Subject: Tender for driverless pallet trucks

Dear design office,

We buy equipment for the depots of the public health service. Night staff are hard to find, and most of their work is moving pallets between dock, store and picking area. We want a driverless low-lift pallet truck for this, about 300 a year under a framework contract.

It carries 2,000 kg at a load centre of 600 mm, sometimes stacked up to 100 mm off centre. Loaded pallets are up to 1.7 m tall, and the truck must keep its bearings with one aboard. The pallets are 1,200 x 1,000 mm to ISO 6780, on three runners, and are entered along the runners. The openings reach from 72.5 to 355 mm either side of the middle and are 100 mm high. Carry the pallet at least 60 mm clear of the floor.

Our lanes, doors and goods lifts allow 1,000 mm width, 2,100 mm length, 2,300 mm height and 700 kg unladen. The truck must turn round within a 3.5 m circle and travel at 1 m/s or more when laden. Floors are dry indoor concrete, dusty, with dips of up to 10 mm.

It works an eight-hour shift, moving half of the time and laden for half of that, and recharges without staff. Our electricians are cleared for 48 V systems only. We expect ten years of 250 days. It must meet ISO 3691-4. Tender rules bar us from a single source for bearings.

The price should stay under €30,000 without the charging station. We expect a vehicle builder's shop, with machining, gear cutting, presses, welding, tube and plate work, plastics, painting and electrical assembly, and regular foundries, forges, moulders, extruders, hydraulics and electronics suppliers.

Kind regards,
Purchasing, Health Service Depots

# The design

**What the pallet puts on the floor**

I budget 600 kg for the truck, so 2,600 kg moves when laden. With the forks up, the load rollers stand 1,174 mm behind the drive wheel and the load centre 161 mm ahead of the rollers. They take 86 % of the pallet, about 917 kg each with the truck's share. A load 100 mm off centre adds 2,000 × 100 / 500 = 400 kg to one roller, making 1,317 kg. Without the 70 kg of reserve in that budget, I estimate 3 kN on the drive wheel empty and 5.6 kN laden. With the reserve, and the castors off the floor, it carries (2,600 - 2 × 917) × 9.81 = 7.5 kN.

**Forks on rollers, not a counterweight**

A counterbalanced truck keeps wheels out of the pallet. But 1,200 mm forks leave 900 mm of body within the length limit. Even with all its mass at the far end it needs 2,000 × 600 / 900 = 1,333 kg, against 700 allowed. A flat carrier that drives under the pallet needs the pallets on stands, and these stand on the floor. So the forks run on their own rollers.

The fork tops lie at 85 mm, 15 under the pallet deck. The forks are 160 wide at 500 centres, and the pins in their sides clear the outer runners by 21 mm. This spacing makes the truck useless for 800 mm pallets, and nothing carries its load rollers over a closed base.

**Turning in 3.5 m**

Two fixed drive wheels at the front cannot turn the truck, because the fork rollers don't swivel. One steered drive wheel can. With 60° of lock the outer front corner would sweep a 3.65 m circle. At 90° the truck turns about the middle between its rollers and sweeps 3.0 m. The range is ±110°.

The traction motor stands still on a carrier plate while the gearbox turns below it in a crossed roller bearing, so no cable twists. Rolling resistance at 2 % is 2,600 × 9.81 × 0.02 = 510 N, or 59 N m at the 230 mm wheel; I count on 158 N m continuous. The gearbox takes 450 N m and the wheel 1,200 kg. Steering at standstill needs less than 0.7 × 7.5 kN × 37.5 mm = 197 N m. The 1.27 N m servo gives 430 N m through 400:1 after losses.

**Keeping grip over dips**

Drive wheel, two castors and two rollers make five supports, so something must spring. A sprung drive wheel would stay near 3 kN while the castors took the pallet's share. At a friction of 0.5, stopping from 1.2 m/s would take 1.2 m. I spring the castors instead. The drive load then grows with the pallet and the stop takes about 0.7 m. The castors have 16 mm of upward travel. The cost is that on a hump they leave the floor. Three wheels then hold up a tall load, and how fast it may corner without tipping must still be worked out.

**One ram for two level forks**

The forks rise 95 mm. An electric screw would need its own brake, thrust bearing and overload clutch. A single-acting cylinder with check and relief valves does the same for less, and the price decides for it. The ram needs (2,000 + about 170) × 9.81 × 95 / 92 = 22 kN. Its 50 mm bore gives 29 kN at 15 MPa.

It lifts a 76 mm square box beam in the fork frame, stressed to 11 kN × 306 / 41,000 mm³ = 82 MPa. A rocker below and two links above form a parallelogram that keeps the forks level. The rocker pushes a rod along each fork, which swings the roller arm down. At the start of the lift, when the rollers stand further back and carry a little less, each rod takes 8.5 kN × 114 / 27.5 = 35 kN, and 51 kN on the heavy side of an off-centre load. I estimate that it buckles at about 130 kN. A 50.8 mm tube welded through both cranks makes the forks rise together.

The rod and arm pivots have greased composite bushes. The tightest, in the cranks, bear 51,500 / (2 × 15 × 25) = 69 MPa off centre, against 70 allowed.

**Ten years on a 74 mm roller**

Ten years hold 5,000 laden travelling hours. A single-row 20 × 52 ball bearing of about 16 kN lasts some 2,400. The 110 mm roller has room for two sealed double-row 3304 bearings, good for 7,700 hours with centred loads. One roller per fork saves half the bearings of a tandem, but feels floor joints more.

**Seeing people, and seeing over the load**

A single scanner in the middle of the front sees past neither corner. Two hang at the front corners, and a third looks back between the forks. Sensors in the fork tips guard the tips, and fork-first travel is held to 0.3 m/s. A rubber contact edge wraps the front, and there is a stop button on each side. The fork frame keeps 25 mm from the body sides, so it shears no finger.

A navigation lidar on the cover would look into the pallet. An arch of five welded tubes lifts its window above 1,986 mm; a carried load ends at 1,780.

**Plate, a few castings and one forming tool**

At 300 a year, plate that is laser or plasma cut, folded and welded needs fixtures but no dies. The drive frame is S235 with lugs and posts of S355, the fork frame S355. Most lugs sit in mortises and are reamed in line after welding, because weld shrinkage would spoil finished bores. The forks are folded from 6.35 mm plate.

The roller arm is forked at both ends and is investment cast in steel. Pins are hardened, ground 42CrMo4. The cover is 4 mm ABS, thermoformed over one raised tool, so its shape must release in one direction. An injection mould of that size costs six figures, at least €330 a truck in the first year; a forming tool costs far less.

Motors, gearboxes, wheels, castors, hydraulics, sensors and controllers are bought.

**A shift from 4.1 kWh**

Electronics take about 150 W. Travel averages 380 W at the wheel, or 500 W from the battery, for half of the time. That is 400 W × 8 h = 3.2 kWh. The 51.2 V, 80 Ah battery holds 4.1 kWh and stands behind the bulkhead, so the ram lifts its 44 kg each time. Copper strips on the side meet the charging station and stay dead until it signals that the truck has docked.

Head leads run inside the arch, and fork leads inside the forks. Six cables cross the lift in free loops, and the one hose only follows the ram's slight swing.

**Building and reaching it**

The drive unit is built on its carrier and lowered onto four posts. The fork frame comes with its linkage and is pinned to the drive frame. Power pack, electrical plate, arch, battery and covers follow. In service the drive wheel unbolts and drops through the floor plate. The battery lifts out upward. A threaded stud in each rod levels its fork from below.

**Check against the brief**

- 2,000 kg at 600 mm: met by calculation for ram, 22 of 29 kN, and rollers, 917 of 1,400 kg; fork stress still to be calculated, fork deflection to be tested.
- 100 mm off centre: rollers at 1,317 of 1,400 kg, to be confirmed when the truck is weighed; crank bushes at 69 of 70 MPa are the weakest point, to be tested, with a thicker pin if they wear too fast.
- Pallet openings: met, with 21 mm beside and 15 above.
- 60 mm clear of the floor: met, 80.
- Size: met, 884 × 1,857 × 2,035 of 1,000 × 2,100 × 2,300 mm.
- 700 kg: about 600 estimated, to be weighed.
- 3.5 m circle: met, 3.0.
- 1 m/s: met cover first, 1.2; forks first it is held to 0.3.
- 10 mm dips: met, 16 mm of castor travel.
- View over a 1.7 m load: met, from 1,986 mm over 1,780.
- Eight hours, and charging without staff: lifts must be added to the 3.2 kWh, and ageing taken off the battery's 4.1; to be tested.
- 48 V system: met, 16 cells of 3.2 V give the 51.2 V usual in this class.
- Ten years: met for the roller bearings, 7,700 of 5,000 hours with centred loads; if a quarter of them stand 100 mm off centre, 7,700 / 1.49 = 5,170 is only just enough, so please tell me if more do; the greased pivots and the rest to be tested.
- Dust: roller bearings are sealed; to be tested.
- Bearings and bushes from several sources: met with trade sizes for the 3304 and the metric bushes; second makers of the crossed roller bearing and the 44.5 mm rocker bush are still to be named.
- ISO 3691-4: to be tested.
- €30,000: not costed; suppliers' quotes must settle it before release. Hydraulic lift, welded plate and formed cover serve it.

design.py (build123d, millimetres) builds the pieces and their assembly, and ends with product, the parts list, where each made piece names the folder of its shop programs. Its other words: bodies: what moves as one, the first standing still; joins: how the copies of a body hold; joints: a tree, each at 0 in the pose drawn; stops: copies that meet at the end of a range; loops: pins that close a linkage; couples: gears, screws, belts and cables; rolls: how it runs on the floor; springs: their two ends; cables: drawn only; order: each copy with the way it comes from, and how far; show: about six seconds of the product at work; along: threaded on before the wire is fixed; carries: the load of its use; yearly: how many are made in a year; spec: the ratings, loads, sizes and flows of such a product; drives: what moves each axis; tools: tool points with their payload; unit: two parts of one bought reducer or screw. Part 1 of 5:

FILE: design.py
"""Driverless low-lift pallet truck, 2,000 kg. x across, y toward the fork tips, z up; y = 0 at the rear edge of the side covers."""

from functools import cache
from math import acos, asin, atan2, cos, degrees, hypot, radians, sin, sqrt, tan

from build123d import *


# Stock: the shop's plate gauges and inch bars
GA14, GA13, GA11 = 1.9, 2.28, 3.04
PL5, PL6, PL8, PL10, PL13, PL16, PL19, PL32 = 4.76, 6.35, 7.94, 9.53, 12.7, 15.88, 19.05, 31.75
CLEAR = {3: 3.4, 4: 4.5, 5: 5.5, 6: 6.6, 8: 9, 10: 11, 12: 13.5}  # clearance holes
CLINCH = {4: (5.4, 7.9, 2), 6: (8.7, 11, 4)}  # self-clinching nuts: hole, body, height
SUNK_HEAD = {4: 8.96, 5: 11.2, 6: 13.44, 8: 17.92}  # ISO 10642
PITCH = {3: 0.5, 4: 0.7, 5: 0.8, 6: 1, 8: 1.25, 10: 1.5, 12: 1.75, 16: 2, 20: 2.5}

# Drive frame
HALF_W = 395
FRAME_X = HALF_W - GA14 - PL8  # inner face of the frame sides
FRAME_REAR = -8  # their rear edge leaves a finger 25 from the raised bulkhead
BUMPER_Z = 27.4
FLOOR_Z = BUMPER_Z + PL13
FLOOR_TOP = FLOOR_Z + PL8
BUMPER_REAR, BUMPER_FLARE, BUMPER_CORNER, BUMPER_CORNER_R = (389, -4), (405, -166), 415.5, 68
FLOOR_FLARE_Y = -295  # the floor plate's side runs straight to here, and lays the bumper plate bare
BUMPER_FRONT, BUMPER_R, BUMPER_SWEEP = -609, 2300, 7.5
BUMPER_SCREWS = [(357, -130), (368, -354), (257, -546), (70, -585), (128, -268)]
BUMPER_SINK = 0.6  # their heads lie that far under the face
EDGE_W, EDGE_H = 28, 30  # contact edge, with its rail
EDGE_Z = FLOOR_TOP - EDGE_H / 2
RAIL_BACK, RAIL_WALL, RAIL_SLOT, RAIL_MOUTH = 3.5, 2, (4, 19), 13  # the C-rail under the rubber; its slot's depth and height
RAIL_SCREWS, RAIL_SCREW_DEPTH = (0, 165, 330, 490, 630, 770), 17  # along the rim from its middle
HOOK_AT, HOOK_PIVOT = (-182, -585), -8  # the eye ends as high above the floor as the contact edge
CASTOR_H, CASTOR_D, CASTOR_W, CASTOR_TRAIL = 183, 125, 50, 32
CASTOR_AT, CASTOR_PLATE, CASTOR_HOLES, CASTOR_WELL = (232, -348), (130, 105, 8), (105, 80), 198
CASTOR_AXLE, CASTOR_PIVOT = ((y, CASTOR_D / 2 - CASTOR_H) for y in (CASTOR_TRAIL, -46))  # on a sprung arm
CASTOR_SWING, CASTOR_STOP = 12, 28  # the arm's travel, 16 at the wheel, and the radius of its stop pin
CASTOR_SPRING, CASTOR_SPRING_AT, CASTOR_SEATS = (5, 28, 79), (42, 8), (-108, -35)  # wire, outside, free length: 0.5 kN at the wheel, 1.5 at the stop
DECK_Z = CASTOR_H + PL6
SKIRT_TOP = DECK_Z + PL19
SKIRT_Z, SKIRT_FRONT, SKIRT_R, SKIRT_SWEEP, SKIRT_CORNER_R = 90, -549, 1550, 11.7, 85
TONGUE_X, NOTCH_X, NOTCH_Y, NOTCH_Z, NOTCH_R = 106, 228, -416, 130, 14
LOWER_WALL = [(100, -538.5), (230, -500), (345, -385), (345, -322), (372.5, -286), (372.5, -4)]
REAMER_WAY = 56  # in each lower wall, on the axis of the main pins; the skirt is welded over it last
WALL_Y = -237  # rear face of the cross wall
WALL_FRONT = WALL_Y - PL10
BAY = LOWER_WALL[-1][0] - PL5  # half opening for the fork frame: wall, deck and floor are flush, and leave a finger 25 from its cheeks
BAY_LEDGE = (346, -110)  # the floor's ledge ends 30 in front of the cheeks
SERVICE_PORT = (280, 755)  # cable way of the isolator and the charging socket
WALL_PORTS = [(290, 260), (-290, 260), (-345, 585), (200, 660), (135, 660), (335, 950), (-335, 950), SERVICE_PORT]  # x and z of cable ways
DECK_PORT = (312, -272)  # cable way
LEAD_HOLE, LOOM_HOLE, WALL_HOLE = 18, 25, 40  # holes of the slit grommets; the smallest passes an M12, RJ45 or USB plug
EYE_AT, EYE_D, EYE_HOLE = (-148, 1049), 68, 34
SIDE_SCREWS = [(-167, 267), (-167, 656), (-167, 906)]
SIDE_EDGE = [(0, 926), (-131, 1018), (-160, 1020, 4), (-183, 1050, 4), (-243, 1052), (-371, 1020, 42), (-371, 566, 20), (-317, 489)]
STOP_AT, PANEL_HOLE = (-278, 981), 22.3  # 22 mm control units, IEC 60947-5-1
ISOLATOR_AT, SOCKET_AT, SERVICE_HOLE, SERVICE_SCREW_Y = (-100, 890), (-100, 820), 50, 35  # on the +x side
SERVICE_SCREWS = [(y + s * SERVICE_SCREW_Y, z) for y, z in (ISOLATOR_AT, SOCKET_AT) for s in (-1, 1)]
TAB, TAB_HOLE, PANEL_TABS = (28, 30), 16, (730, 880)
REAR_PANEL = [(-188, 1044), (-16, 925), (-16, 712)]  # leaves a finger 25 from the raised bulkhead and battery
CAP_SCREWS, CAP_REAR, CAP_FLANGE = [(364, -345), (332, -378)], -322, (35, 95, 40)
SCAN_AT, SCAN_OUT, ROOF_Z, ROOF_W = (287.5, -442.5), 112, 128, 150
ROOF_SCREWS, ROOF_PORT = (62, (86, 104)), (96, 24)
SCANNER, SCANNER_EYE, SCANNER_SCREW_X = (50, 33), (38, 38), 16
SCAN_POCKET, SCAN_POCKET_R = 124, 8  # in the floor plate, and its blends into the rim
LEVELLING = [(-40, 0), (40, 0), (14, 34)]  # three screws, on rubber spacers
REAR_SCAN_X, REAR_SCAN_OUT, REAR_ROOF_Z, REAR_ROOF_W = 100, 60, 112, 100  # on the cross wall: it looks under the bulkhead and between the forks
REAR_ROOF_SCREWS = [(-30, 138), (30, 138)]

# Forks: for the 1,200 x 1,000 block pallet of ISO 6780 on three runners (EPAL 3), entered along them. Its openings reach from 72.5 to 355
# off the middle, which leaves 21 beside the stub pins, and the rollers meet no board. They are too wide for a pallet of 800.
FORK_X, FORK_W, FORK_TOP, FORK_Z, FORK_BEND = 250, 160, 85, 34, 8
FORK_HEEL, TAPER_Y, TIP_LENGTH, TIP_ANGLE, TIP_Z = -60, 1072, 147.5, 8.6, 46
FORK_INSIDE, FORK_UNDER = FORK_W / 2 - PL6, FORK_TOP - PL6
ROLLER_WINDOW, ARM_WINDOW, ARM_NOTCH = (824, 904, 54), (712, 776, 51), (724, 761, 59)  # from, to, half width
WALL_HOLES, WALL_HOLE_D = [(689, 45), (755, 45)], 4  # beside the arm's pivot
TIP_SCREWS, TIP_EYE_Z, TIP_FACE = [(42, 1113), (42, 1163)], 56, 1190
STIFFENER_X, STIFFENER_Y, HEEL_WALL = 33, (130, 670), 64  # the last is the top of the walls under the bulkhead
ENTRY_AT, ENTRY_D, ENTRY_L = (FORK_INSIDE - PL19, 960, 40), 44, 25  # 18 above the floor: it keeps the fork off a stray board
BULKHEAD_Y, BULKHEAD_X, BULKHEAD_STEP, BULKHEAD_TOP = 25, 370, 175, 690
GUARD_X, GUARD_Z, GUARD_LIP, FLAP_RISE = 360, (660, 800), 22, 18  # the lip's edge stays 25 from the rear panel
GUARD_SCREWS = [(x, 674) for x in (-345, -115, 115, 345)]
CHEEK_X = FORK_X + FORK_W / 2  # inner face of the outer cheeks
INNER_CHEEK_X = CHEEK_X - FORK_W  # outer face of the inner cheeks
CHEEK_CLAMPS = [(5, 54), (-80, 190), (-20, 420)]  # holes that hold it for boring
TRAY_Z, TRAY_FRONT, TRAY_PORT = 165, -111, (CHEEK_X - 28, -50)
BEAM, BEAM_CORNER, BEAM_Y, BEAM_Z = (76.2, 76.2, 7.94), 12, -145, 469  # 82 MPa at the rated load
BATTERY, BATTERY_SCREWS = (510, 125, 420), (440, 300, (0, 380))
PALLET_EYE_Z = 115  # faces the pallet's deck both on the floor, 100 to 144 high, and on the forks, 85 to 129
PALLET_SENSOR = (18, 13, 30, 14)  # thread, its length, case, its length: it ends short of the rocker shaft

# Lift linkage: y and z of its pins, forks lowered
ARM_PIVOT, ARM_ROLLER, ARM_PIN = (736, 40), (850, 37), (735, 67.5)
ROCKER_AT, CRANK_PIN, CLEVIS_PIN = (-20, 105), (-200, 130), (-31, 61.5)
LINK_X, LINK_Z, LINK_REACH, LINK_H = 295, 645, 41, 38.1
LINK_FRONT, LINK_REAR = (WALL_Y + LINK_REACH, LINK_Z + CRANK_PIN[1] - ROCKER_AT[1]), (BULKHEAD_Y - LINK_REACH, LINK_Z)
RAM_HEAD = (BEAM_Y, BEAM_Z - 37)
LIFT = 95
CRANK_SPAN = hypot(ROCKER_AT[0] - CRANK_PIN[0], ROCKER_AT[1] - CRANK_PIN[1])
LIFT_SHIFT = sqrt(CRANK_SPAN**2 - (ROCKER_AT[1] + LIFT - CRANK_PIN[1]) ** 2) - (ROCKER_AT[0] - CRANK_PIN[0])  # the forks draw in as they rise
RAM_SPAN = hypot(RAM_HEAD[0] - CRANK_PIN[0], RAM_HEAD[1] - CRANK_PIN[1])
RAM_STROKE = round(hypot(RAM_HEAD[0] + LIFT_SHIFT - CRANK_PIN[0], RAM_HEAD[1] + LIFT - CRANK_PIN[1]) - RAM_SPAN, 1)
ROD_SPAN = hypot(ARM_PIN[0] - CLEVIS_PIN[0], ARM_PIN[1] - CLEVIS_PIN[1])
PIN_D, STUB_D, BIG_PIN_D, PIN_PLAY, BUSH_WALL, BUSH_PRESS = 20, 22, 25, 0.04, 1.5, 0.06
PIVOT_BUSH_L, EYE_BUSH_L, CLEVIS_BUSH_L, GREASE_GAP = 20, 20, 15, 2  # in pairs, greased: 42, 45 and 48 MPa at the rated load, of the 70 that they bear
NIPPLE, GREASE_WAY, EYE_NIPPLE_ANGLE = (6, 6), 3, 40  # flush grease nipples; that of the rod eye looks out of the fork's window
LUG_GAP, CLIP_PLAY = 35, 2.2  # room for the tolerances of rolled plate, welding and paint
LUG_TENON, FRAME_TENON, LINK_TENON = 7, 40, 24  # depth and lengths of the tenons that locate the lugs
SIDE_SHIM, CLIP_SHIM = 1.5, 2  # shim rings on both sides of every crank, link and arm take that room up again; each pair is chosen at assembly to leave about 0.3
PIN_GRIP = LUG_GAP + 2 * PL13
SHAFT_BAR, SHAFT_BORE, SHAFT_BUSH, SHAFT_CHAMFER = 44.45, 44.5, 49.2, 1  # 1 3/4 inch bar and bushes
SHAFT_D, SHAFT_L = SHAFT_BORE - 0.25, 2 * (CHEEK_X + PL13)  # the welding jigs hold its six bores in line to 0.2; it ends flush with the cheeks
KEEPER, KEEPER_SLOT, KEEPER_SCREWS = (80, 25), (6.6, 5), [(-25, 31), (25, 31)]  # the plate that locks it, its slot, its screws about the shaft
SLEEVE_BORE, SLEEVE_D, SLEEVE_FLANGE = 44.8, 50.5, (53, 1.4)  # spacers that locate the cranks between the inner cheeks
CRANK_HUB, CRANK_NOSE, CRANK_BOSS = 37, 27, 24  # radii at shaft, frame pin and clevis pin
CROSS_TUBE, CROSS_TUBE_AT, CROSS_TUBE_SEAT = (50.8, 7.94), (-95, 6), 51  # welded through both cranks: 35 MPa at 0.7 kN m, the rated load 100 off centre
ROD_BAR, ROD_EYE, SOCKET_D, STUD_SPIGOT, STUD_GROOVE, TOMMY_HOLE = (38.1, 28.575), 31.75, 28.575, 16, 13, 6
EYE_L = 2 * EYE_BUSH_L + GREASE_GAP
ROD_TILT = 0.4  # the bar falls toward its eye, to pass under the fork's top; it bears 130 kN, and is pushed with 35
STUD, STUD_LOCK, SOCKET_END = (45, 86, 102, 128), 116, 144  # along the rod: tip, collar, spigot, its end; set screw; push bar
CLEVIS_W, CLEVIS_H, CLEVIS_SLOT, CLEVIS_CORNER, CLEVIS_END = 60.325, 31.75, 44, 7, 75
ARM_HALF, ARM_WIDE, ARM_FLARE, ARM_EAR, ARM_SLOT, ARM_FORK = 56.1, 72, (54, 68), 44, 22, 57.8
ARM_PAD = (28, 2)  # cast thrust faces for the bearings' inner rings
ARM_PIVOT_R, ARM_ROLLER_R, ARM_PIN_R = 20, 24, 15.5
STUB_X, STUB_NOSE = (23, 84), 17
LOCK_X, GROOVE = (36, 34, 64.5), (6.4, 1.5)  # set screws of rod pin, stub pins and axle; width and depth of their groove
PIVOT_BUSH_X = FORK_W / 2 - (PL6 + PL16) / 2  # its middle, in wall and doubler
ROLLER_D, ROLLER_W, ROLLER_HUB = 74, 110, 62
BEARING, BEARING_RACE, BEARING_SHOULDER = (20, 52, 22.2), 31.8, 45  # 3304-2RS: 7,700 laden hours, and 2.2 times the load of a pallet 100 off centre
RAM_BORE, RAM_ROD, RAM_TUBE, RAM_PISTON, RAM_PORT = 50, 30, 60, (92, 132), 110
PACK_AT, PACK_SCREWS, PACK_FOOT = (70, 860), (110, 140), 5
HEIGHT_SWITCHES = [(-120, BEAM_Y - BEAM[0] / 2 - 4, BEAM_Z + BEAM_CORNER), (-120, round(BEAM_Y - BEAM[0] / 2 - 5 + LIFT_SHIFT), round(BEAM_Z + BEAM[1] + LIFT - BEAM_CORNER - 13))]  # see the ram beam in its last 5 down and up; set by their nuts

# Drive and steering unit: unsprung, so that its wheel takes the load off the sprung castors, 3 kN empty and 5.6 laden
DRIVE_Y, WHEEL_D, WHEEL_W, DRIVE_WELL, FLOOR_WELL = -392, 230, 75, 268, (220, 244, 30)  # the wheel comes off its hub and drops through the floor
GEARBOX_TOP, LAY_X, HELICAL_RATIO, DRIVE_RATIO = 290, 58, 4.2, 27.31
MODULE, RING_TEETH, PINION_TEETH, BACKLASH = 3, 80, 20, 0.15
ENCODER_GEAR_W, ENCODER_BORE, ENCODER_SHOULDER, ENCODER_KEY, ENCODER_KEYWAY = 15, 12, 15, (4, 10, 2.5), (4.03, 1.8)  # keyed, and clamped on the shoulder
RING_W, RING_HUB, RING_HUB_D, RING_SPIGOT, RING_BORE, NECK_PCD = 25, 2, 140, 4, 48, 70
PINION_X = MODULE * (RING_TEETH + PINION_TEETH) / 2
PINION_Z, PINION_W, PINION_BORE, KEY, KEYWAY = 288, 28, 22, (6, 25, 3.5), (6.06, 2.8)  # DIN 6885: width, length and depth in the shaft; width and depth in the hub
SLEW, SLEW_PCD = (90, 210, 25), (112, 187)
SLEW_Z = GEARBOX_TOP + RING_W + RING_HUB
CARRIER_Z = SLEW_Z + SLEW[2]  # the seat of the slewing ring
SLEW_RECESS, SLEW_RELIEF, SLEW_PLAY, PILOT_PLAY = 3, (156, 1), 0.13, 0.04
CARRIER_SKIM, CARRIER_BAND = 0.5, 152  # the faced band under both motors and the encoder
CARRIER_UNDER = CARRIER_Z - SLEW_RECESS
CARRIER_TOP = CARRIER_UNDER + PL19 - CARRIER_SKIM
MOTOR_FRAME, MOTOR_L, MOTOR_PCD, MOTOR_SPIGOT, BRAKE_D, BRAKE_H = 130, 200, 145, 110, 126, 48
STEER_PCD, STEER_NOSE, ENCODER_PCD, ENCODER_NOSE, ENCODER_GEAR_Z = 100, 60, 72, 36, 295
POSTS, POST_D, POST_HOLE, POST_SPIGOT = (260, 200), 38.1, 25, 12
WHEEL_SCREW_PCD = 90

# Arch and head
TUBE, TUBE_CORNER = (28.575, 60.325, 3), 4  # across, along, wall
ARCH_X, ARCH_Y = FRAME_X - TUBE[0] / 2, WALL_Y + TUBE[1] / 2
ARCH_FOOT, ARCH_KNEE, ARCH_TOP = 620, 1651, 1815
ARCH_RISE = ARCH_TOP - TUBE[0] / 2 - ARCH_KNEE
ARCH_BOLTS, ARCH_PORT_Z, ARCH_PEEP_Z = (657, 906), 960, 1620
LEG_SLEEVE, CROWN_SLEEVE = (15.875, 2.4), (12.7, 3)  # tubes that keep the bolts from crushing the arch
BLUE_Z, BLUE_SCREWS, ANTENNA_Z, ANTENNA_SCREWS = 1511, 60, 1258, 26
HEAD_X, HEAD_FRONT, HEAD_REAR, HEAD_TOP, HEAD_R = 190, -386, -150, 1928, 50
LID_TOP, LID_HOLE, HEAD_CHEEK = HEAD_TOP - 5, (0, -370), (-139, 8)  # the shell stands proud of lid and back: its rear end, and the corners there
HEAD_SCREWS, HEAD_PORT_X, HEAD_TABS = (300, 34, (0, ARCH_Y)), 90, (1843, 1900)
GRILLE_AT, SPEAKER_STUDS = (90, 1874), 62
LIDAR_Y, PLINTH, PLINTH_SCREWS, DAMPERS, DAMPER_H = -274, (100, 112), (84, 96), (74, 48), 16
SINK, SINK_R, FINS = (88, 62, 6), 6, (9, 5, 2, 12)  # fins: count, pitch, thickness, height
LIDAR_SCREWS, LIDAR_PLUG_Z, LIDAR_TOP = (52, 20), 9, 2035
CAMERA, CAMERA_Y, CAMERA_Z, CAMERA_SCREWS = (64.6, 66, 52), -428, 1884, (-444, (1889, 1897, 1905))
LAMP_Z, SIDE_LAMP_AT, LAMP_W, LAMP_REACH, LAMP_TILT, BRACKET_SCREW_X = 1843, (-237, 1868), 60, 30, 34, 18
SIDE_HOLE_AT = (-252, 1896)
BEACON_AT, BEACON_D = (-108, -292), 73
DEPTH_AT, DEPTH_TILT, DEPTH_CAMERA, DEPTH_X = (-336, 1752), 45, (80, 37, 25), 62
DEPTH_SCREW_X, DEPTH_CAMERA_X = 40, 22.5
DEPTH_PIVOT, DEPTH_LOCK, DEPTH_BRACKET = (-316, 1745), (-339, 1761), (-359, -306, 1736)

# Charging plate and console
CHARGE_AT, CHARGE_PLATE, CHARGE_SCREW_X, CHARGE_WINDOW = (-197, 482), (180, 143), 82, (70, 124)
CHARGE_POCKET, CHARGE_SINK, CHARGE_SEAT, CHARGE_CHAMFER = 3.5, 9.6, 13, 5
POWER_STRIP, POWER_Y, POWER_SCREW_X = (166, 37), 46, 68
PILOT_STRIP, PILOT_X, PILOT_SCREW_X = (60, 20), 40, 20
TERMINAL_POST, TERMINAL_HOLE = (5.5, 11.112, 18), 11.5  # copper from strip to lug, clear of the base
CONTROL_PANEL, PANEL_STUDS, SCREEN_CUT, SCREEN_SCREWS = (317, 170), (302, 156), (178, 120), (190, 132)
SCREEN, SCREEN_GLASS, BUTTON_X, BUTTON_V = (204, 145, 6), (158, 94), 131, (32, -44)

# Electrical plate
PLATE_W, PLATE_Z, PLATE_GAP, PLATE_SCREWS = 660, (690, 1020), 10, (630, 300, (0, 855))
PLATE_FACE = WALL_FRONT - PLATE_GAP - GA11
UNITS = {  # x, z, width, height, depth, fins, and the sockets along its lower and upper edge: one for each lead
    "Main fuse": (-225, 712, 110, 30, 30, 0, ("charge", "converter", "precharge", "contactor", "socket", "battery")),
    "Charge contactor": (-283, 772, 60, 70, 55, 0, ("strip plus", "check", "strip minus"), ("plus", "coil", "minus")),
    "Main contactor": (-195, 772, 60, 70, 55, 0, ("out", "coil"), ("in",)),
    "Charge diode": (-283, 838, 60, 44, 35, 0, ("out",), ("in",)),
    "Precharge unit": (-195, 838, 60, 44, 35, 0, ("in", "coil", "out")),
    "Fuse block": (-228, 893, 140, 48, 40, 0, ("charge minus", "precharge", "plus", "minus", "traction plus", "traction minus"), ("converter minus", "socket minus", "steering", "pump")),
    "Converter": (-228, 968, 120, 80, 35, 10, ("plus", "enable", "minus", "out")),
    "Traction drive": (-28, 760, 200, 130, 60, 16, ("motor", "encoder"), ("plus", "minus", "logic", "safety", "bus in", "bus out")),
    "Supply block": (-68, 862, 110, 44, 35, 0, ("traction", "steering", "safety"), ("in", "board", "switch", "computer")),
    "Docking relay": (40, 862, 40, 44, 35, 0, ("front pilot", "rear pilot"), ("contact",)),
    "Network switch": (62, 955, 64, 100, 30, 0, ("supply", "safety", "computer"), ("screen", "lidar", "camera")),
    "Steering drive": (165, 745, 110, 100, 45, 9, ("motor", "encoder"), ("supply", "bus", "logic", "safety")),
    "Safety controller": (
        205, 852, 210, 90, 70, 0,
        ("traction", "brake", "wheel", "angle", "steering", "valve", "pump", "right tip", "right scanner", "rear scanner", "left tip", "left scanner"),
        ("supply", "contactor", "precharge", "valve in", "pump in", "network", "right button", "left button", "selector", "right stop", "left stop", "edge"),
    ),
    "Computer": (205, 960, 140, 110, 55, 12, ("supply", "network", "board", "bus", "battery"), ("audio", "right antenna", "left antenna", "depth")),
}
BOARD_PLUGS = {  # on a 16 mm pitch along its lower and upper edge
    name: (16 * k - 56, row)
    for row, names in ((-36, ("supply", "charge plug", "charge check", "pallet", "lowered", "raised", "pilot", "bus")), (36, ("charge", "line lamps", "beacon", "right blue", "left blue", "valve", "pump")))
    for k, name in enumerate(names)
}
BOARD_AT, BOARD, BOARD_SCREWS, STANDOFF_H = (-62, 955), (150, 90, 1.6), (140, 80), 10

# Cover
COVER_WALL, COVER_FOOT, COVER_TOP, COVER_REAR = 4, 212, 1062, -195
NOSE_Y, NOSE_R, NOSE_LEAN = -553, 1400, 3  # the cheeks' face, at the skirt's top
CORNER_X, CORNER_R, EDGE_Y = 306, 18, -379  # corner facet, from the nose to the side
CONSOLE_TILT, CONSOLE_Y, CONSOLE_Z = 36.5, -396, 1046
CHIN_TILT, CHIN_Y, CHIN_R, CHIN_RIM = 58, -480, 70, 9
HUMP_TILT, HUMP_Y, RIDGE_R = 33, -228, 20
SHOULDER_TILT, SHOULDER_X, SHOULDER_R = 13, 345, 170
BROW_R, BROW_CUT, BROW_FLANKS, BROW_HALF = 34, 11, (33, 18), 50  # the round at the shoulder's front
BROW_LINE = ((345, -435, 8), (395, -381, 0))  # x, y and its rise over the shoulder
FIELD_DEPTH, FIELD_BEVEL = 7, 47  # the sunk field between the cheeks
FIELD_FRONT, FIELD_KNEE_R = [(372, -40), (126, 176), (160, 658), (400, 814)], 85  # across, and up the nose
FIELD_TOP, FIELD_TOP_R = 97, 40  # up the console
EDGE_R, RIM_R, ROOT_R = 11, 10, 6  # blends of the upper edges, and at the top and foot of each bevel
NOOK_X, NOOK_DRAFT, NOOK_R, NOOK_RIM = 312, 4, 12, 12  # lower corner recesses
NOOK_INNER, NOOK_OUTER, NOOK_TIP = (-340, 452), (-322, 486), (-488, 655)  # y and z of their ceiling's corners
GRIP, GRIP_UP, GRIP_DEPTH = (314, 92, 37), 64, 7  # hand recess, in the plane of the nose
STRIP_W, STRIP_Z0, STRIP_Z1, BADGE_D, BADGE_Z, TRIM_T = 34, 401, 782, 40, 864, 3
COVER_SCREWS, COVER_SCREW_Y = (-317, -192, 192, 317), -212
CONSOLE_WINDOW, PANEL_STUD_HOLE, COVER_HOLE = (292, 118, 6), 5, 8  # the window as seen from above

BASE = (Align.CENTER, Align.CENTER, Align.MIN)
HANG = (Align.CENTER, Align.CENTER, Align.MAX)
X, Y, Z = Vector(1, 0, 0), Vector(0, 1, 0), Vector(0, 0, 1)
SIDES, ORIGIN = (-1, 1), [(0, 0, 0)]


def outline(points):
    """A polygon through (u, v) or (u, v, corner radius)."""
    corners = []
    for before, point, after in zip(points[-1:] + points[:-1], points, points[1:] + points[:1]):
        here, radius = Vector(*point[:2]), point[2] if len(point) > 2 else 0
        a, b = (Vector(*before[:2]) - here).normalized(), (Vector(*after[:2]) - here).normalized()
        half = acos(max(-1, a.dot(b))) / 2
        corners.append((here + a * (radius / tan(half)), here + (a + b).normalized() * (radius / sin(half) - radius), here + b * (radius / tan(half))) if radius else (here,) * 3)
    edges = []
    for corner, following in zip(corners, corners[1:] + corners[:1]):
        if (corner[0] - corner[2]).length > 1e-6:
            edges.append(Edge.make_three_point_arc(*corner))
        if (corner[2] - following[0]).length > 1e-6:
            edges.append(Edge.make_line(corner[2], following[0]))
    face = Face(Wire(edges))
    return face if face.normal_at().Z > 0 else -face


def symmetric(half):
    """The points of one half, followed by their mirror images."""
    return half + [(-p[0], *p[1:]) for p in reversed(half) if p[0]]


def folded(path, thickness, radius):
    """Section of a bent sheet: one face follows the path, the metal lies to its left. A third number is that bend's own inside radius."""
    ways = [(Vector(*b[:2]) - Vector(*a[:2])).normalized() for a, b in zip(path, path[1:])]
    near, far = [], []
    for point, a, b in zip(path, ways[:1] + ways, ways + ways[-1:]):
        inside, turn = point[2] if len(point) > 2 else radius, a.cross(b).Z
        shift = Vector(-a.Y - b.Y, a.X + b.X) * (thickness / (1 + a.dot(b)))
        radii = (0, 0) if abs(turn) < 1e-9 else (inside + thickness, inside) if turn > 0 else (inside, inside + thickness)
        near.append((*point[:2], radii[0]))
        far.append((point[0] + shift.X, point[1] + shift.Y, radii[1]))
    return outline(near + far[::-1])


def grid(u, v, at=(0, 0)):
    """Four points, u by v apart."""
    return [(at[0] + a * u / 2, at[1] + b * v / 2) for a in SIDES for b in SIDES]


def paired(points):
    return [(s * p[0], *p[1:]) for p in points for s in SIDES]


def ring(diameter, count, start=0):
    return [(diameter / 2 * cos(radians(start + 360 * k / count)), diameter / 2 * sin(radians(start + 360 * k / count))) for k in range(count)]


def slope(y, z, tilt):
    """A plane through (0, y, z), tipped toward the front."""
    return Plane((0, y, z), x_dir=X, z_dir=(0, -sin(radians(tilt)), cos(radians(tilt))))


def meet(a, b):
    """y and z of the line in which two such planes meet."""
    det, p, q = a.z_dir.Y * b.z_dir.Z - a.z_dir.Z * b.z_dir.Y, a.origin.dot(a.z_dir), b.origin.dot(b.z_dir)
    return (p * b.z_dir.Z - q * a.z_dir.Z) / det, (q * a.z_dir.Y - p * b.z_dir.Y) / det


def facing(point, way, across=None):
    """The place at a point whose +z looks that way."""
    return Plane(point, x_dir=across, z_dir=way).location


def rounded_hull(*circles):
    """The outline drawn tight round circles (u, v, radius), listed anticlockwise."""
    spans = []
    for a, b in zip(circles, circles[1:] + circles[:1]):
        way = atan2(b[1] - a[1], b[0] - a[0]) - acos((a[2] - b[2]) / hypot(b[0] - a[0], b[1] - a[1]))
        spans.append([Vector(c[0] + c[2] * cos(way), c[1] + c[2] * sin(way)) for c in (a, b)])
    edges = []
    for span, following in zip(spans, spans[1:] + spans[:1]):
        edges += [Edge.make_line(*span), Edge.make_tangent_arc(span[1], span[1] - span[0], following[0])]
    return Face(Wire(edges))


def holes(points, diameter):
    """Round holes in the open sketch."""
    with Locations(*points):
        Circle(diameter / 2, mode=Mode.SUBTRACT)


def drill(points, way, diameter, depth):
    """Holes in the open part, entering at these points of a face that looks that way."""
    with Locations(*[facing(p, way) for p in points]):
        Cylinder(diameter / 2, depth, align=HANG, mode=Mode.SUBTRACT)


def countersink(points, way, thread, depth, under=0):
    with Locations(*[facing(p, way) for p in points]):
        CounterSinkHole(CLEAR[thread] / 2, SUNK_HEAD[thread] / 2 + under, depth, 90)


def lead_ins(points, way, diameter, size=0.5):
    """Chamfers the mouths of bores in the open part."""
    with Locations(*[facing(p, way) for p in points]):
        Cone(diameter / 2 - size, diameter / 2 + size, 2 * size, align=HANG, mode=Mode.SUBTRACT)


def tenon(length):
    """The corners of a lug's tenon, down its edge at u = 0."""
    return [(0, length / 2), (-LUG_TENON, length / 2), (-LUG_TENON, -length / 2), (0, -length / 2)]


def mortises(points, length):
    """Slots in the open sketch for a pair of lugs about each point."""
    with Locations(*[(x + s * (LUG_GAP + PL13) / 2, z) for x, z in points for s in SIDES]):
        Rectangle(PL13 + 1, length + 0.6, mode=Mode.SUBTRACT)


def block(x, y, z, mode=Mode.ADD):
    """A box in the open part, between these limits."""
    with Locations((sum(x) / 2, sum(y) / 2, sum(z) / 2)):
        Box(abs(x[1] - x[0]), abs(y[1] - y[0]), abs(z[1] - z[0]), mode=mode)


def rod(point, way, diameter, length, mode=Mode.ADD):
    """A cylinder in the open part, from a point along a way."""
    with Locations(facing(point, way)):
        Cylinder(diameter / 2, length, align=BASE, mode=mode)


def turned(profile):
    """A body of revolution about z, from (radius, z) points, in the open part."""
    revolve(Plane.XZ * outline(profile), Axis.Z)


def gear_outline(teeth):
    """Involute teeth, 20 degrees; one is centred on +x."""
    pitch = MODULE * teeth / 2
    base, tip, root = pitch * cos(radians(20)), pitch + MODULE, pitch - 1.25 * MODULE
    unwound = lambda r: tan(acos(min(base / r, 1))) - acos(min(base / r, 1))
    half = lambda r: radians(90 / teeth) - BACKLASH / 2 / pitch + unwound(pitch) - unwound(r)
    polar = lambda r, a: Vector(r * cos(a), r * sin(a))
    radii, step, edges = [max(base, root) + (tip - max(base, root)) * (k / 4) ** 1.5 for k in range(5)], radians(360 / teeth), []
    for k in range(teeth):
        rise, fall = ([polar(r, k * step + s * half(r)) for r in radii] for s in SIDES)
        edges += [Edge.make_spline(rise), Edge.make_three_point_arc(rise[-1], polar(tip, k * step), fall[-1]), Edge.make_spline(fall[::-1])]
        edges.append(Edge.make_three_point_arc(polar(root, k * step + half(root)), polar(root, (k + 0.5) * step), polar(root, (k + 1) * step - half(root))))
        if base > root:
            edges += [Edge.make_line(polar(root, k * step + s * half(root)), flank[0]) for s, flank in zip(SIDES, (rise, fall))]
    return Face(Wire(edges))


# ---------------------------------------------------------------- standard parts

SOCKET_HEAD = {3: (5.5, 2.5), 4: (7, 3), 5: (8.5, 4), 6: (10, 5), 8: (13, 6), 10: (16, 8), 12: (18, 10)}  # ISO 4762: head, key
BUTTON_HEAD = {3: (5.7, 1.65, 2), 4: (7.6, 2.2, 2.5), 5: (9.5, 2.75, 3), 6: (10.5, 3.3, 4)}  # ISO 7380: head, height, key
SUNK_KEY = {4: 2.5, 5: 3, 6: 4, 8: 5}
HEX_HEAD = {10: (16, 6.4)}  # ISO 4017: across flats, height


def hexagon(z, across, height, mode=Mode.ADD):
    """A hexagon in the open part, from z up."""
    extrude(Face(Wire.make_polygon([(*p, z) for p in ring(across / cos(radians(30)), 6)])), height, Z, mode=mode)


def shank(d, length):
    return [(d / 2, -length + 0.1 * d), (0.4 * d, -length), (0, -length)]


def make_socket_screw(d, length):
    head, key = SOCKET_HEAD[d]
    with BuildPart() as screw:
        turned([(0, d), (0.45 * head, d), (head / 2, 0.9 * d), (head / 2, 0), (d / 2, 0), *shank(d, length)])
        hexagon(0.45 * d, key, d, Mode.SUBTRACT)
    return screw.part


def make_button_screw(d, length):
    head, high, key = BUTTON_HEAD[d]
    with BuildPart() as screw:
        turned([(0, high), (0.36 * head, high, 0.3 * head), (head / 2, 0.15 * high), (head / 2, 0), (d / 2, 0), *shank(d, length)])
        hexagon(0.4 * high, key, d, Mode.SUBTRACT)
    return screw.part


def make_sunk_screw(d, length):
    with BuildPart() as screw:
        turned([(0, 0), (SUNK_HEAD[d] / 2, 0), (d / 2, (d - SUNK_HEAD[d]) / 2), *shank(d, length)])
        hexagon(-0.44 * d, SUNK_KEY[d], d, Mode.SUBTRACT)
    return screw.part


def make_hex_bolt(d, length):
    with BuildPart() as bolt:
        turned([(0, 0), (d / 2, 0), *shank(d, length)])
        hexagon(0, *HEX_HEAD[d])
    return bolt.part


def make_set_screw(d, length):
    with BuildPart() as screw:
        turned([(0, 0), (d / 2, 0), *shank(d, length)])
        hexagon(-d / 2, d / 2, d, Mode.SUBTRACT)
    return screw.part


def make_nut(d, across, high):
    with BuildPart() as nut:
        hexagon(0, across, high)
        rod((0, 0, 0), Z, d, high, Mode.SUBTRACT)
    return nut.part


def make_ring(bore, outside, high):
    """Washers, spacers and bearing rings."""
    with BuildPart() as part:
        with BuildSketch():
            Circle(outside / 2)
            Circle(bore / 2, mode=Mode.SUBTRACT)
        extrude(amount=high)
    return part.part


def make_bush(bore, outside, length, _):
    """Oversize for its H7 seat, with a lead-in at each end; the bore is that after pressing."""
    inner, outer = bore / 2, (outside + BUSH_PRESS) / 2
    with BuildPart() as bush:
        turned([(inner + 0.3, 0), (outer - 0.3, 0), (outer, 0.8), (outer, length - 0.8), (outer - 0.3, length), (inner + 0.3, length), (inner, length - 0.3), (inner, 0.3)])
    return bush.part


def make_circlip(groove, width, lug):
    with BuildPart() as clip:
        with BuildSketch():
            with Locations((0, 0.2 * width)):
                Circle(groove / 2 + 0.8 * width)
            Rectangle(11.6, groove / 2 + lug, align=(Align.CENTER, Align.MAX))
            Circle(groove / 2 + lug, mode=Mode.INTERSECT)
            Circle(groove / 2, mode=Mode.SUBTRACT)
            Rectangle(3.6, groove, align=(Align.CENTER, Align.MAX), mode=Mode.SUBTRACT)
        extrude(amount=1.2)
    return clip.part


def make_clinch_stud(d, length):
    with BuildPart() as stud:
        rod((0, 0, 0), Z, d, length)
    return stud.part


def make_clinch_nut(d):
    hole, body, high = CLINCH[d]
    with BuildPart() as nut:
        turned([(d / 2, -0.9), (hole / 2, -0.9), (hole / 2, 0), (body / 2, 0), (body / 2, high), (d / 2, high)])
    return nut.part


def grommet_bore(hole):
    return 8 if hole == LEAD_HOLE else hole - 4


def make_grommet(hole, grip):
    """Slit to go round its leads, and pushed in from +z; its barb grips the sheet between z = 0 and z = -grip."""
    bore, flange, lip = grommet_bore(hole), hole + 4, 2
    with BuildPart() as grommet:
        turned([(bore / 2, -grip - 3), (hole / 2 - 0.5, -grip - 3), (hole / 2 + 0.7, -grip), (hole / 2, -grip), (hole / 2, 0), (flange / 2, 0), (flange / 2, lip, 1), (bore / 2, lip)])
        block((-0.1, 0.1), (0, flange), (-grip - 3, lip), Mode.SUBTRACT)
    return grommet.part


def make_grease_nipple():
    """Oversize for its reamed seat; its funnel is at z = 0."""
    radius, length = (NIPPLE[0] + BUSH_PRESS) / 2, NIPPLE[1]
    with BuildPart() as nipple:
        turned([(0, -1.2), (1, -1.2), (2.2, 0), (radius, 0), (radius, 0.6 - length), (radius - 0.3, -length), (0, -length)])
    return nipple.part


def make_key(width, length, _):
    with BuildPart() as key:
        with BuildSketch(Plane.YZ):
            SlotOverall(length, width, rotation=90)
        extrude(amount=width)
    return key.part


def make_pallet_sensor():
    """Short, with its lead at the side; its face is at z = 0."""
    thread, nose, case, length = PALLET_SENSOR
    with BuildPart() as sensor:
        turned([(0, 0), (thread / 2 - 0.5, 0), (thread / 2, -0.5), (thread / 2, -nose), (case / 2, -nose), (case / 2, -nose - length, 2), (0, -nose - length)])
    return sensor.part


def make_barrel_sensor(d, length):
    """Threaded sensor; its face is at z = 0."""
    with BuildPart() as sensor:
        turned([(0, 0), (d / 2 - 0.5, 0), (d / 2, -0.5), (d / 2, -length), (0.3 * d, -length - 2), (0.3 * d, -length - 10), (0, -length - 10)])
    return sensor.part


# ---------------------------------------------------------------- drive frame


def skirt_line(inset):
    """The skirt's plan from its -x rear end round to its +x one, that far inside its outer face."""
    sweep = radians(SKIRT_SWEEP)
    apex = SKIRT_FRONT + SKIRT_R - (SKIRT_R - inset) / cos(sweep)
    x = HALF_W - inset
    corner = apex + x * tan(sweep)
    return [(-x, 0), (-x, corner, SKIRT_CORNER_R - inset), (0, apex, SKIRT_R - inset), (x, corner, SKIRT_CORNER_R - inset), (x, 0)]


def bumper_plan():
    sweep = radians(BUMPER_SWEEP)
    apex = BUMPER_FRONT + BUMPER_R - BUMPER_R / cos(sweep)
    return outline(symmetric([(0, apex, BUMPER_R), (BUMPER_CORNER, apex + BUMPER_CORNER * tan(sweep), BUMPER_CORNER_R), BUMPER_FLARE, (BUMPER_REAR[0], BUMPER_FLARE[1], 3), BUMPER_REAR, (BAY, BUMPER_REAR[1]), (BAY, BAY_LEDGE[1], 3), (*BAY_LEDGE, 3), (BAY_LEDGE[0], WALL_Y, 3)]))


def bumper_rim():
    """The stretch of the plates' rim that carries the contact edge, from its -x end round to its +x one."""
    rim = Wire([e for e in bumper_plan().edges() if e.center().Y < WALL_Y - 1])
    return rim if (rim @ 0).X < 0 else Wire([e.reversed() for e in reversed(rim.order_edges())])


def rail_screws():
    """Each screw's place on the rim, and the way out there."""
    rim = bumper_rim()
    steps = [0.5 + along / rim.length for along in sorted({s * along for along in RAIL_SCREWS for s in SIDES})]
    return [(rim @ t, (rim % t).cross(Z)) for t in steps]


def wheel_wells():
    with Locations((0, DRIVE_Y)):
        RectangleRounded(*FLOOR_WELL, mode=Mode.SUBTRACT)
    holes(paired([CASTOR_AT]), CASTOR_WELL)


def make_bumper_plate():
    with BuildPart() as plate:
        with BuildSketch():
            add(bumper_plan())
            wheel_wells()
            holes([HOOK_AT], 5)
        extrude(amount=PL13)
        countersink([(*p, 0) for p in paired(BUMPER_SCREWS)], -Z, 8, PL13, BUMPER_SINK)
        for at, way in rail_screws():
            drill([at + Z * (EDGE_Z - BUMPER_Z)], way, 5, RAIL_SCREW_DEPTH)
    return plate.part


def make_floor_plate():
    out = SCAN_OUT * cos(radians(45))
    pockets = paired([(SCAN_AT[0] + out, SCAN_AT[1] - out)])
    with BuildPart() as plate:
        with BuildSketch() as plan:
            add(bumper_plan())
            wheel_wells()
            holes(pockets, SCAN_POCKET)  # clears the scanners' beam
            fillet([v for v in plan.vertices() if any(abs((Vector(v) - Vector(p)).length - SCAN_POCKET / 2) < 0.01 for p in pockets) and bumper_rim().distance_to(v) < 0.01], SCAN_POCKET_R)
            holes(paired(BUMPER_SCREWS), 8)
            for s in SIDES:
                with Locations((s * (BUMPER_REAR[0] + 20), 0)):
                    RectangleRounded(40, -2 * FLOOR_FLARE_Y, 3, mode=Mode.SUBTRACT)
        extrude(amount=PL8)
    return plate.part


def rail_section():
    """Corners of the C-rail: out from the rim, and up from its middle."""
    (deep, high), back, wall = RAIL_SLOT, RAIL_BACK, RAIL_WALL
    half = [(0, EDGE_H / 2), (back, EDGE_H / 2), (back, high / 2 + wall), (back + deep + wall, high / 2 + wall), (back + deep + wall, RAIL_MOUTH / 2), (back + deep, RAIL_MOUTH / 2), (back + deep, high / 2), (back, high / 2)]
    return half + [(u, -v) for u, v in reversed(half)]


def rim_start():
    """The plane across the rim at its -x end; +u is outward."""
    rim = bumper_rim()
    return Plane(rim @ 0, x_dir=(rim % 0).cross(Z), z_dir=-(rim % 0))


def make_edge_rail():
    """Backs the contact edge over its whole height, and is screwed to the bumper plate's rim."""
    with BuildPart() as rail:
        sweep(rim_start() * outline(rail_section()), bumper_rim())
        for at, way in rail_screws():
            countersink([at + way * RAIL_BACK], way, 5, RAIL_BACK)
    return rail.part


def make_contact_edge():
    """Its foot snaps into the rail."""
    with BuildPart() as edge:
        with BuildSketch(rim_start()):
            add(outline([(RAIL_BACK, EDGE_H / 2), (RAIL_BACK, -EDGE_H / 2), (EDGE_W, -EDGE_H / 2, 13), (EDGE_W, EDGE_H / 2, 13)]))
            add(outline(rail_section()), mode=Mode.SUBTRACT)
            Rectangle(2 * RAIL_BACK + 1, RAIL_SLOT[1], mode=Mode.SUBTRACT)  # clears the screws' heads
        sweep(path=bumper_rim())
    return edge.part


def make_earthing_eye():
    with BuildPart() as eye:
        rod((0, 0, -1.5), Z, 5, 11.5)
        with Locations(Location((0, 0, HOOK_PIVOT + 3.4), (90, 0, 0))):
            Torus(3.4, 1.1)
    return eye.part


def make_earthing_hook():
    """Swings in its eye, and carries the chain that leads static charge to the floor."""
    with BuildPart() as hook:
        with Locations(Location((0, 0, HOOK_PIVOT), (0, 90, 0))):
            Torus(2.5, 1.1)
        with BuildLine(Plane.XZ) as wire:
            Line((0, HOOK_PIVOT - 2.5), (0, -21))
            JernArc((0, -21), (0, -1), 2.5, 200)
        with BuildSketch(Plane.XY.offset(HOOK_PIVOT - 2.5)):
            Circle(0.9)
        sweep(path=wire.line)
    return hook.part


def make_lower_wall():
    """Its holes are symmetric about mid height, so that one piece serves both sides."""
    high = DECK_Z - FLOOR_TOP
    out, along = Vector(1, -1, 0).normalized(), Vector(1, 1, 0).normalized()
    level = lambda z: [Vector(*SCAN_AT, s * (z - FLOOR_TOP - high / 2)) for s in SIDES]
    with BuildPart() as wall:
        with BuildSketch():
            add(folded(LOWER_WALL, PL5, 6))
        extrude(amount=high / 2, both=True)
        drill([p + along * (s * ROOF_SCREWS[0]) for z in ROOF_SCREWS[1] for p in level(z) for s in SIDES], out, 4, PL5)
        drill(level(ROOF_PORT[0]), out, ROOF_PORT[1], PL5)
        drill([(LOWER_WALL[-1][0], CRANK_PIN[0], 0)], X, REAMER_WAY, PL5)
    return wall.part

def make_skirt():
    lean = lambda x: Plane((x, SKIRT_FRONT + SKIRT_R - sqrt(SKIRT_R**2 - x**2), 0), x_dir=(sqrt(SKIRT_R**2 - x**2), x, 0), z_dir=(x, -sqrt(SKIRT_R**2 - x**2), 0))
    with BuildPart() as skirt:
        with BuildSketch(Plane.XY.offset(FLOOR_TOP)):
            add(folded([(x, y, r[0] - PL6) if r else (x, y) for x, y, *r in skirt_line(0)], PL6, 0))
        extrude(amount=SKIRT_TOP - FLOOR_TOP)
        split(bisect_by=Plane.YZ)
        with BuildSketch(lean(TONGUE_X)):  # all but the tongue stops short of the floor plate
            add(outline([(0, 0), (400, 0), (400, SKIRT_Z), (0, SKIRT_Z)]))
        extrude(amount=700, both=True, mode=Mode.SUBTRACT)
        with BuildSketch(lean(NOTCH_X)):  # scanner notch, from the front
            add(outline([(-20, 0), (130, 0), (130, NOTCH_Z), (0, NOTCH_Z, NOTCH_R), (0, SKIRT_Z, NOTCH_R), (-20, SKIRT_Z)]))
        extrude(amount=60, both=True, mode=Mode.SUBTRACT)
        with BuildSketch(Plane.YZ.offset(HALF_W)):  # and from the side
            add(outline([(-560, 0), (NOTCH_Y + 20, 0), (NOTCH_Y + 20, SKIRT_Z), (NOTCH_Y, SKIRT_Z, NOTCH_R), (NOTCH_Y, NOTCH_Z, NOTCH_R), (-560, NOTCH_Z)]))
        extrude(amount=80, both=True, mode=Mode.SUBTRACT)
        mirror(about=Plane.YZ)
    return skirt.part


def make_deck():
    with BuildPart() as deck:
        with BuildSketch():
            add(outline(skirt_line(PL6) + [(BAY, 0), (BAY, WALL_FRONT), (-BAY, WALL_FRONT), (-BAY, 0)]))
            holes([(0, DRIVE_Y)], DRIVE_WELL)
            holes(grid(*POSTS, (0, DRIVE_Y)), POST_HOLE)
            holes(paired([DECK_PORT]), LOOM_HOLE)
            holes(paired(grid(*CASTOR_HOLES, CASTOR_AT)), 10)
            holes(paired(CAP_SCREWS), 5)
        extrude(amount=PL19)
    return deck.part


def make_cross_wall():
    """Carries the linkage, the power pack and the electrical plate."""
    low, rail = BAY - 0.3, COVER_TOP - COVER_WALL
    with BuildPart() as wall:
        with BuildSketch(Plane.XZ):
            add(outline(symmetric([(low, FLOOR_TOP), (low, SKIRT_TOP + 0.3), (FRAME_X, SKIRT_TOP + 0.3), (FRAME_X, 1038), (260, 1038), (240, rail)])))
            holes(WALL_PORTS, WALL_HOLE)
            holes(grid(*PLATE_SCREWS) + [(REAR_SCAN_X + x, z) for x, z in REAR_ROOF_SCREWS], 6)
            holes(grid(*PACK_SCREWS, PACK_AT), 8)
            mortises([(x, CRANK_PIN[1]) for x in (-FORK_X, 0, FORK_X)], FRAME_TENON)
            mortises(paired([(LINK_X, LINK_FRONT[1])]), LINK_TENON)
            holes([(x, z) for x, _, z in HEIGHT_SWITCHES], 18.6)
        extrude(amount=PL10)
    return wall.part


def make_top_rail():
    with BuildPart() as rail:
        with BuildSketch():
            add(outline(symmetric([(235, WALL_Y), (250, WALL_Y + 11), (345, WALL_Y + 11, 3), (345, COVER_REAR, 3)])))
            holes([(x, COVER_SCREW_Y) for x in COVER_SCREWS], 6)
        extrude(amount=-PL6)
    return rail.part


def make_frame_side():
    """With the lifting eye at its top."""
    with BuildPart() as side:
        with BuildSketch(Plane.YZ):
            add(outline([(FRAME_REAR, SKIRT_TOP), (FRAME_REAR, 927), (-120, 1008), (-124, 1040), (-176, 1067), (-195, 1038), (-246, 1038), (-310, 1025, 10), (-310, SKIRT_TOP)]))
            with Locations(EYE_AT):
                Circle(EYE_D / 2)
            holes([EYE_AT], EYE_HOLE)
            holes([STOP_AT], 44)
            holes([ISOLATOR_AT, SOCKET_AT], SERVICE_HOLE + 1)
            holes(SIDE_SCREWS + SERVICE_SCREWS + [(CHARGE_AT[0] + s * CHARGE_SCREW_X, CHARGE_AT[1]) for s in SIDES], 6)
            holes([(ARCH_Y, z) for z in ARCH_BOLTS], CLEAR[10])
            with Locations(CHARGE_AT):
                RectangleRounded(*CHARGE_WINDOW, 8, mode=Mode.SUBTRACT)
        extrude(amount=PL8 / 2, both=True)
    return side.part


def make_side_cover(charging=False):
    with BuildPart() as cover:
        with BuildSketch(Plane.YZ):
            add(outline([(0, SKIRT_TOP + 1), *SIDE_EDGE, (SIDE_EDGE[-1][0], SKIRT_TOP + 1)]))
            holes(SIDE_SCREWS, CLEAR[6])
            holes([(ARCH_Y, z) for z in ARCH_BOLTS], 28)
            holes([STOP_AT], PANEL_HOLE)
            if charging:
                holes([(CHARGE_AT[0] + s * CHARGE_SCREW_X, CHARGE_AT[1]) for s in SIDES], CLEAR[6])
                with Locations(CHARGE_AT):
                    RectangleRounded(*CHARGE_WINDOW, 8, mode=Mode.SUBTRACT)
            else:
                holes([ISOLATOR_AT, SOCKET_AT], SERVICE_HOLE + 1)
                holes(SERVICE_SCREWS, CLEAR[6])
        extrude(amount=GA14 / 2, both=True)
    return cover.part


def make_charging_side_cover():
    return make_side_cover(charging=True)


def make_panel_tab():
    """Welded on by its edge at x = 0."""
    with BuildPart() as tab:
        with BuildSketch(Plane.XZ):
            add(outline([(0, -TAB[1] / 2), (TAB[0], -TAB[1] / 2, 6), (TAB[0], TAB[1] / 2, 6), (0, TAB[1] / 2)]))
            holes([(TAB_HOLE, 0)], 6)
        extrude(amount=PL6 / 2, both=True)
    return tab.part


def make_rear_panel():
    """Closes the body above the bulkhead."""
    top, knee, foot = REAR_PANEL
    roof = Plane((0, *top), x_dir=X, z_dir=(0, top[1] - knee[1], knee[0] - top[0]))
    with BuildPart() as panel:
        with BuildSketch(Plane.YZ):
            add(folded(REAR_PANEL[::-1], GA14, 2))
        extrude(amount=FRAME_X - 1, both=True)
        with BuildSketch(roof):  # round the arch legs
            with Locations(*paired([(FRAME_X, 0)])):
                RectangleRounded(2 * TUBE[0] + 5, 36, 3)
        extrude(amount=-GA14, mode=Mode.SUBTRACT)
        with BuildSketch(Plane.XZ.offset(-foot[0])):  # the link lugs rise into these
            with Locations(*paired([(LINK_X, foot[1])])):
                RectangleRounded(80, 160, 8)
            with Locations(*paired([(FRAME_X - TAB_HOLE, z) for z in PANEL_TABS])):
                Circle(CLEAR[6] / 2)
        extrude(amount=4, mode=Mode.SUBTRACT)
    return panel.part


def make_frame_lug():
    """For the cranks and the ram's foot."""
    reach = CRANK_PIN[0] - WALL_Y
    with BuildPart() as lug:
        with BuildSketch(Plane.YZ):
            add(outline([(0, -75), (12, -75), (reach + 27, -18, 25), (reach + 27, 18, 25), (12, 75), (0, 75), *tenon(FRAME_TENON)]))
            holes([(reach, 0)], BIG_PIN_D)
        extrude(amount=PL13 / 2, both=True)
    return lug.part


def make_link_lug():
    """For both ends of the upper links."""
    with BuildPart() as lug:
        with BuildSketch(Plane.YZ):
            add(outline([(0, -32), (LINK_REACH + 22, -20, 19), (LINK_REACH + 22, 20, 19), (0, 32), *tenon(LINK_TENON)]))
            holes([(LINK_REACH, 0)], PIN_D)
        extrude(amount=PL13 / 2, both=True)
    return lug.part


def make_scanner_roof():
    """Its flange lies on y = 0 against the lower wall; -y points out of the corner."""
    with BuildPart() as roof:
        with BuildSketch(Plane.YZ):
            add(folded([(0, 74), (0, ROOF_Z), (-180, ROOF_Z)], PL5, 6))
        extrude(amount=ROOF_W / 2, both=True)
        with BuildSketch():
            add(outline(symmetric([(0, -166, 130), (56, -148, 12), (ROOF_W / 2, -30), (ROOF_W / 2, 5)])))
        extrude(amount=ROOF_Z, mode=Mode.INTERSECT)
        countersink([(x, y - SCAN_OUT, ROOF_Z) for x, y in LEVELLING], Z, 4, PL5)
        drill([(s * ROOF_SCREWS[0], 0, z) for z in ROOF_SCREWS[1] for s in SIDES], Y, CLEAR[4], PL5)
        drill([(0, 0, ROOF_PORT[0])], Y, LEAD_HOLE, PL5)
    return roof.part


def make_rear_roof():
    """Its flange lies on y = 0 against the cross wall; -y points to the fork tips."""
    with BuildPart() as roof:
        with BuildSketch(Plane.YZ):
            add(folded([(-REAR_SCAN_OUT - 14, REAR_ROOF_Z - PL5), (0, REAR_ROOF_Z - PL5), (0, REAR_ROOF_SCREWS[0][1] + 12)], PL5, 6))
        extrude(amount=REAR_ROOF_W / 2, both=True)
        countersink([(x, y - REAR_SCAN_OUT, REAR_ROOF_Z) for x, y in LEVELLING], Z, 4, PL5)
        drill([(x, 0, z) for x, z in REAR_ROOF_SCREWS], Y, CLEAR[6], PL5)
    return roof.part


def make_scanner_plate():
    with BuildPart() as plate:
        with BuildSketch():
            side, front, rear = LEVELLING[1][0] + 9, -SCANNER[0] / 2 - 2, LEVELLING[2][1] + 9
            add(outline(symmetric([(side, front, 6), (side, 12, 6), (SCANNER[0] / 2, rear, 6)])))
            holes(LEVELLING, CLEAR[4])
        extrude(amount=-PL5)
        countersink(paired([(SCANNER_SCREW_X, 0, 0)]), Z, 4, PL5)
    return plate.part


def make_scanner():
    """Hangs from z = 0."""
    with BuildPart() as scanner:
        Box(SCANNER[0], SCANNER[0], SCANNER[1], align=HANG)
        fillet(scanner.edges().filter_by(Axis.Z), 4)
        block((-18, 18), (-SCANNER[0] / 2, 0.6 - SCANNER[0] / 2), (-30, -17), Mode.SUBTRACT)
        block((-6, 6), (-SCANNER[0] / 2, 0.6 - SCANNER[0] / 2), (-13, -4), Mode.SUBTRACT)
        drill(paired([(SCANNER_SCREW_X, 0, 0)]), Z, 4, 8)
    return scanner.part


def make_scanner_optic():
    with BuildPart() as optic:
        radius, high = SCANNER_EYE[0] / 2, SCANNER_EYE[1]
        turned([(0, 0), (radius, 0), (radius - 1.5, 7 - high), (radius - 1, 7 - high), (radius - 1, -high, 1.5), (0, -high)])
        block((-8, 8), (radius - 4, SCANNER[0] / 2), (4 - high, 0))  # the rib behind the window, in its blind sector
    return optic.part


def make_castor_shim():
    """Sets the castor so that it just bears on a level floor."""
    with BuildPart() as shim:
        with BuildSketch():
            RectangleRounded(*CASTOR_PLATE[:2], 10)
            holes(grid(*CASTOR_HOLES), CLEAR[10])
        extrude(amount=PL6)
    return shim.part


def make_castor_plate():
    with BuildPart() as plate:
        with BuildSketch():
            RectangleRounded(*CASTOR_PLATE[:2], 10)
            holes(grid(*CASTOR_HOLES), CLEAR[10])
        extrude(amount=-CASTOR_PLATE[2])
        turned([(0, -8), (42, -8), (42, -20), (10, -20), (10, -35.2), (15, -35.2), (15, -39), (0, -39)])
    return plate.part


def make_castor_fork():
    (y, z), half, crown = CASTOR_PIVOT, CASTOR_W / 2 + 17, CASTOR_SEATS[1]
    with BuildPart() as fork:
        with BuildSketch(Plane.YZ):
            add(rounded_hull((y, z, 15), (-14, crown + 4, 4), (-36, crown + 4, 4), (y, z + CASTOR_STOP, 13)))
        extrude(amount=half, both=True)
        block((6 - half, half - 6), (-70, 0), (crown, -150), Mode.SUBTRACT)
        with BuildSketch(Plane.XY.offset(crown)):  # seats of the springs
            with Locations((0, CASTOR_SPRING_AT[1])):
                SlotCenterToCenter(2 * CASTOR_SPRING_AT[0], CASTOR_SPRING[1] + 2)
        extrude(amount=8)
        rod((0, 0, -20.2), -Z, 82, -20.2 - crown)
        rod((0, 0, -20), -Z, 20.1, 25, Mode.SUBTRACT)
        for at in paired([(*CASTOR_SPRING_AT, crown)]):
            rod(at, -Z, 15, 6)
        rod((-half, y, z), X, 16, 2 * half)
        rod((-half, y, z + CASTOR_STOP), X, 10, 2 * half)
    return fork.part
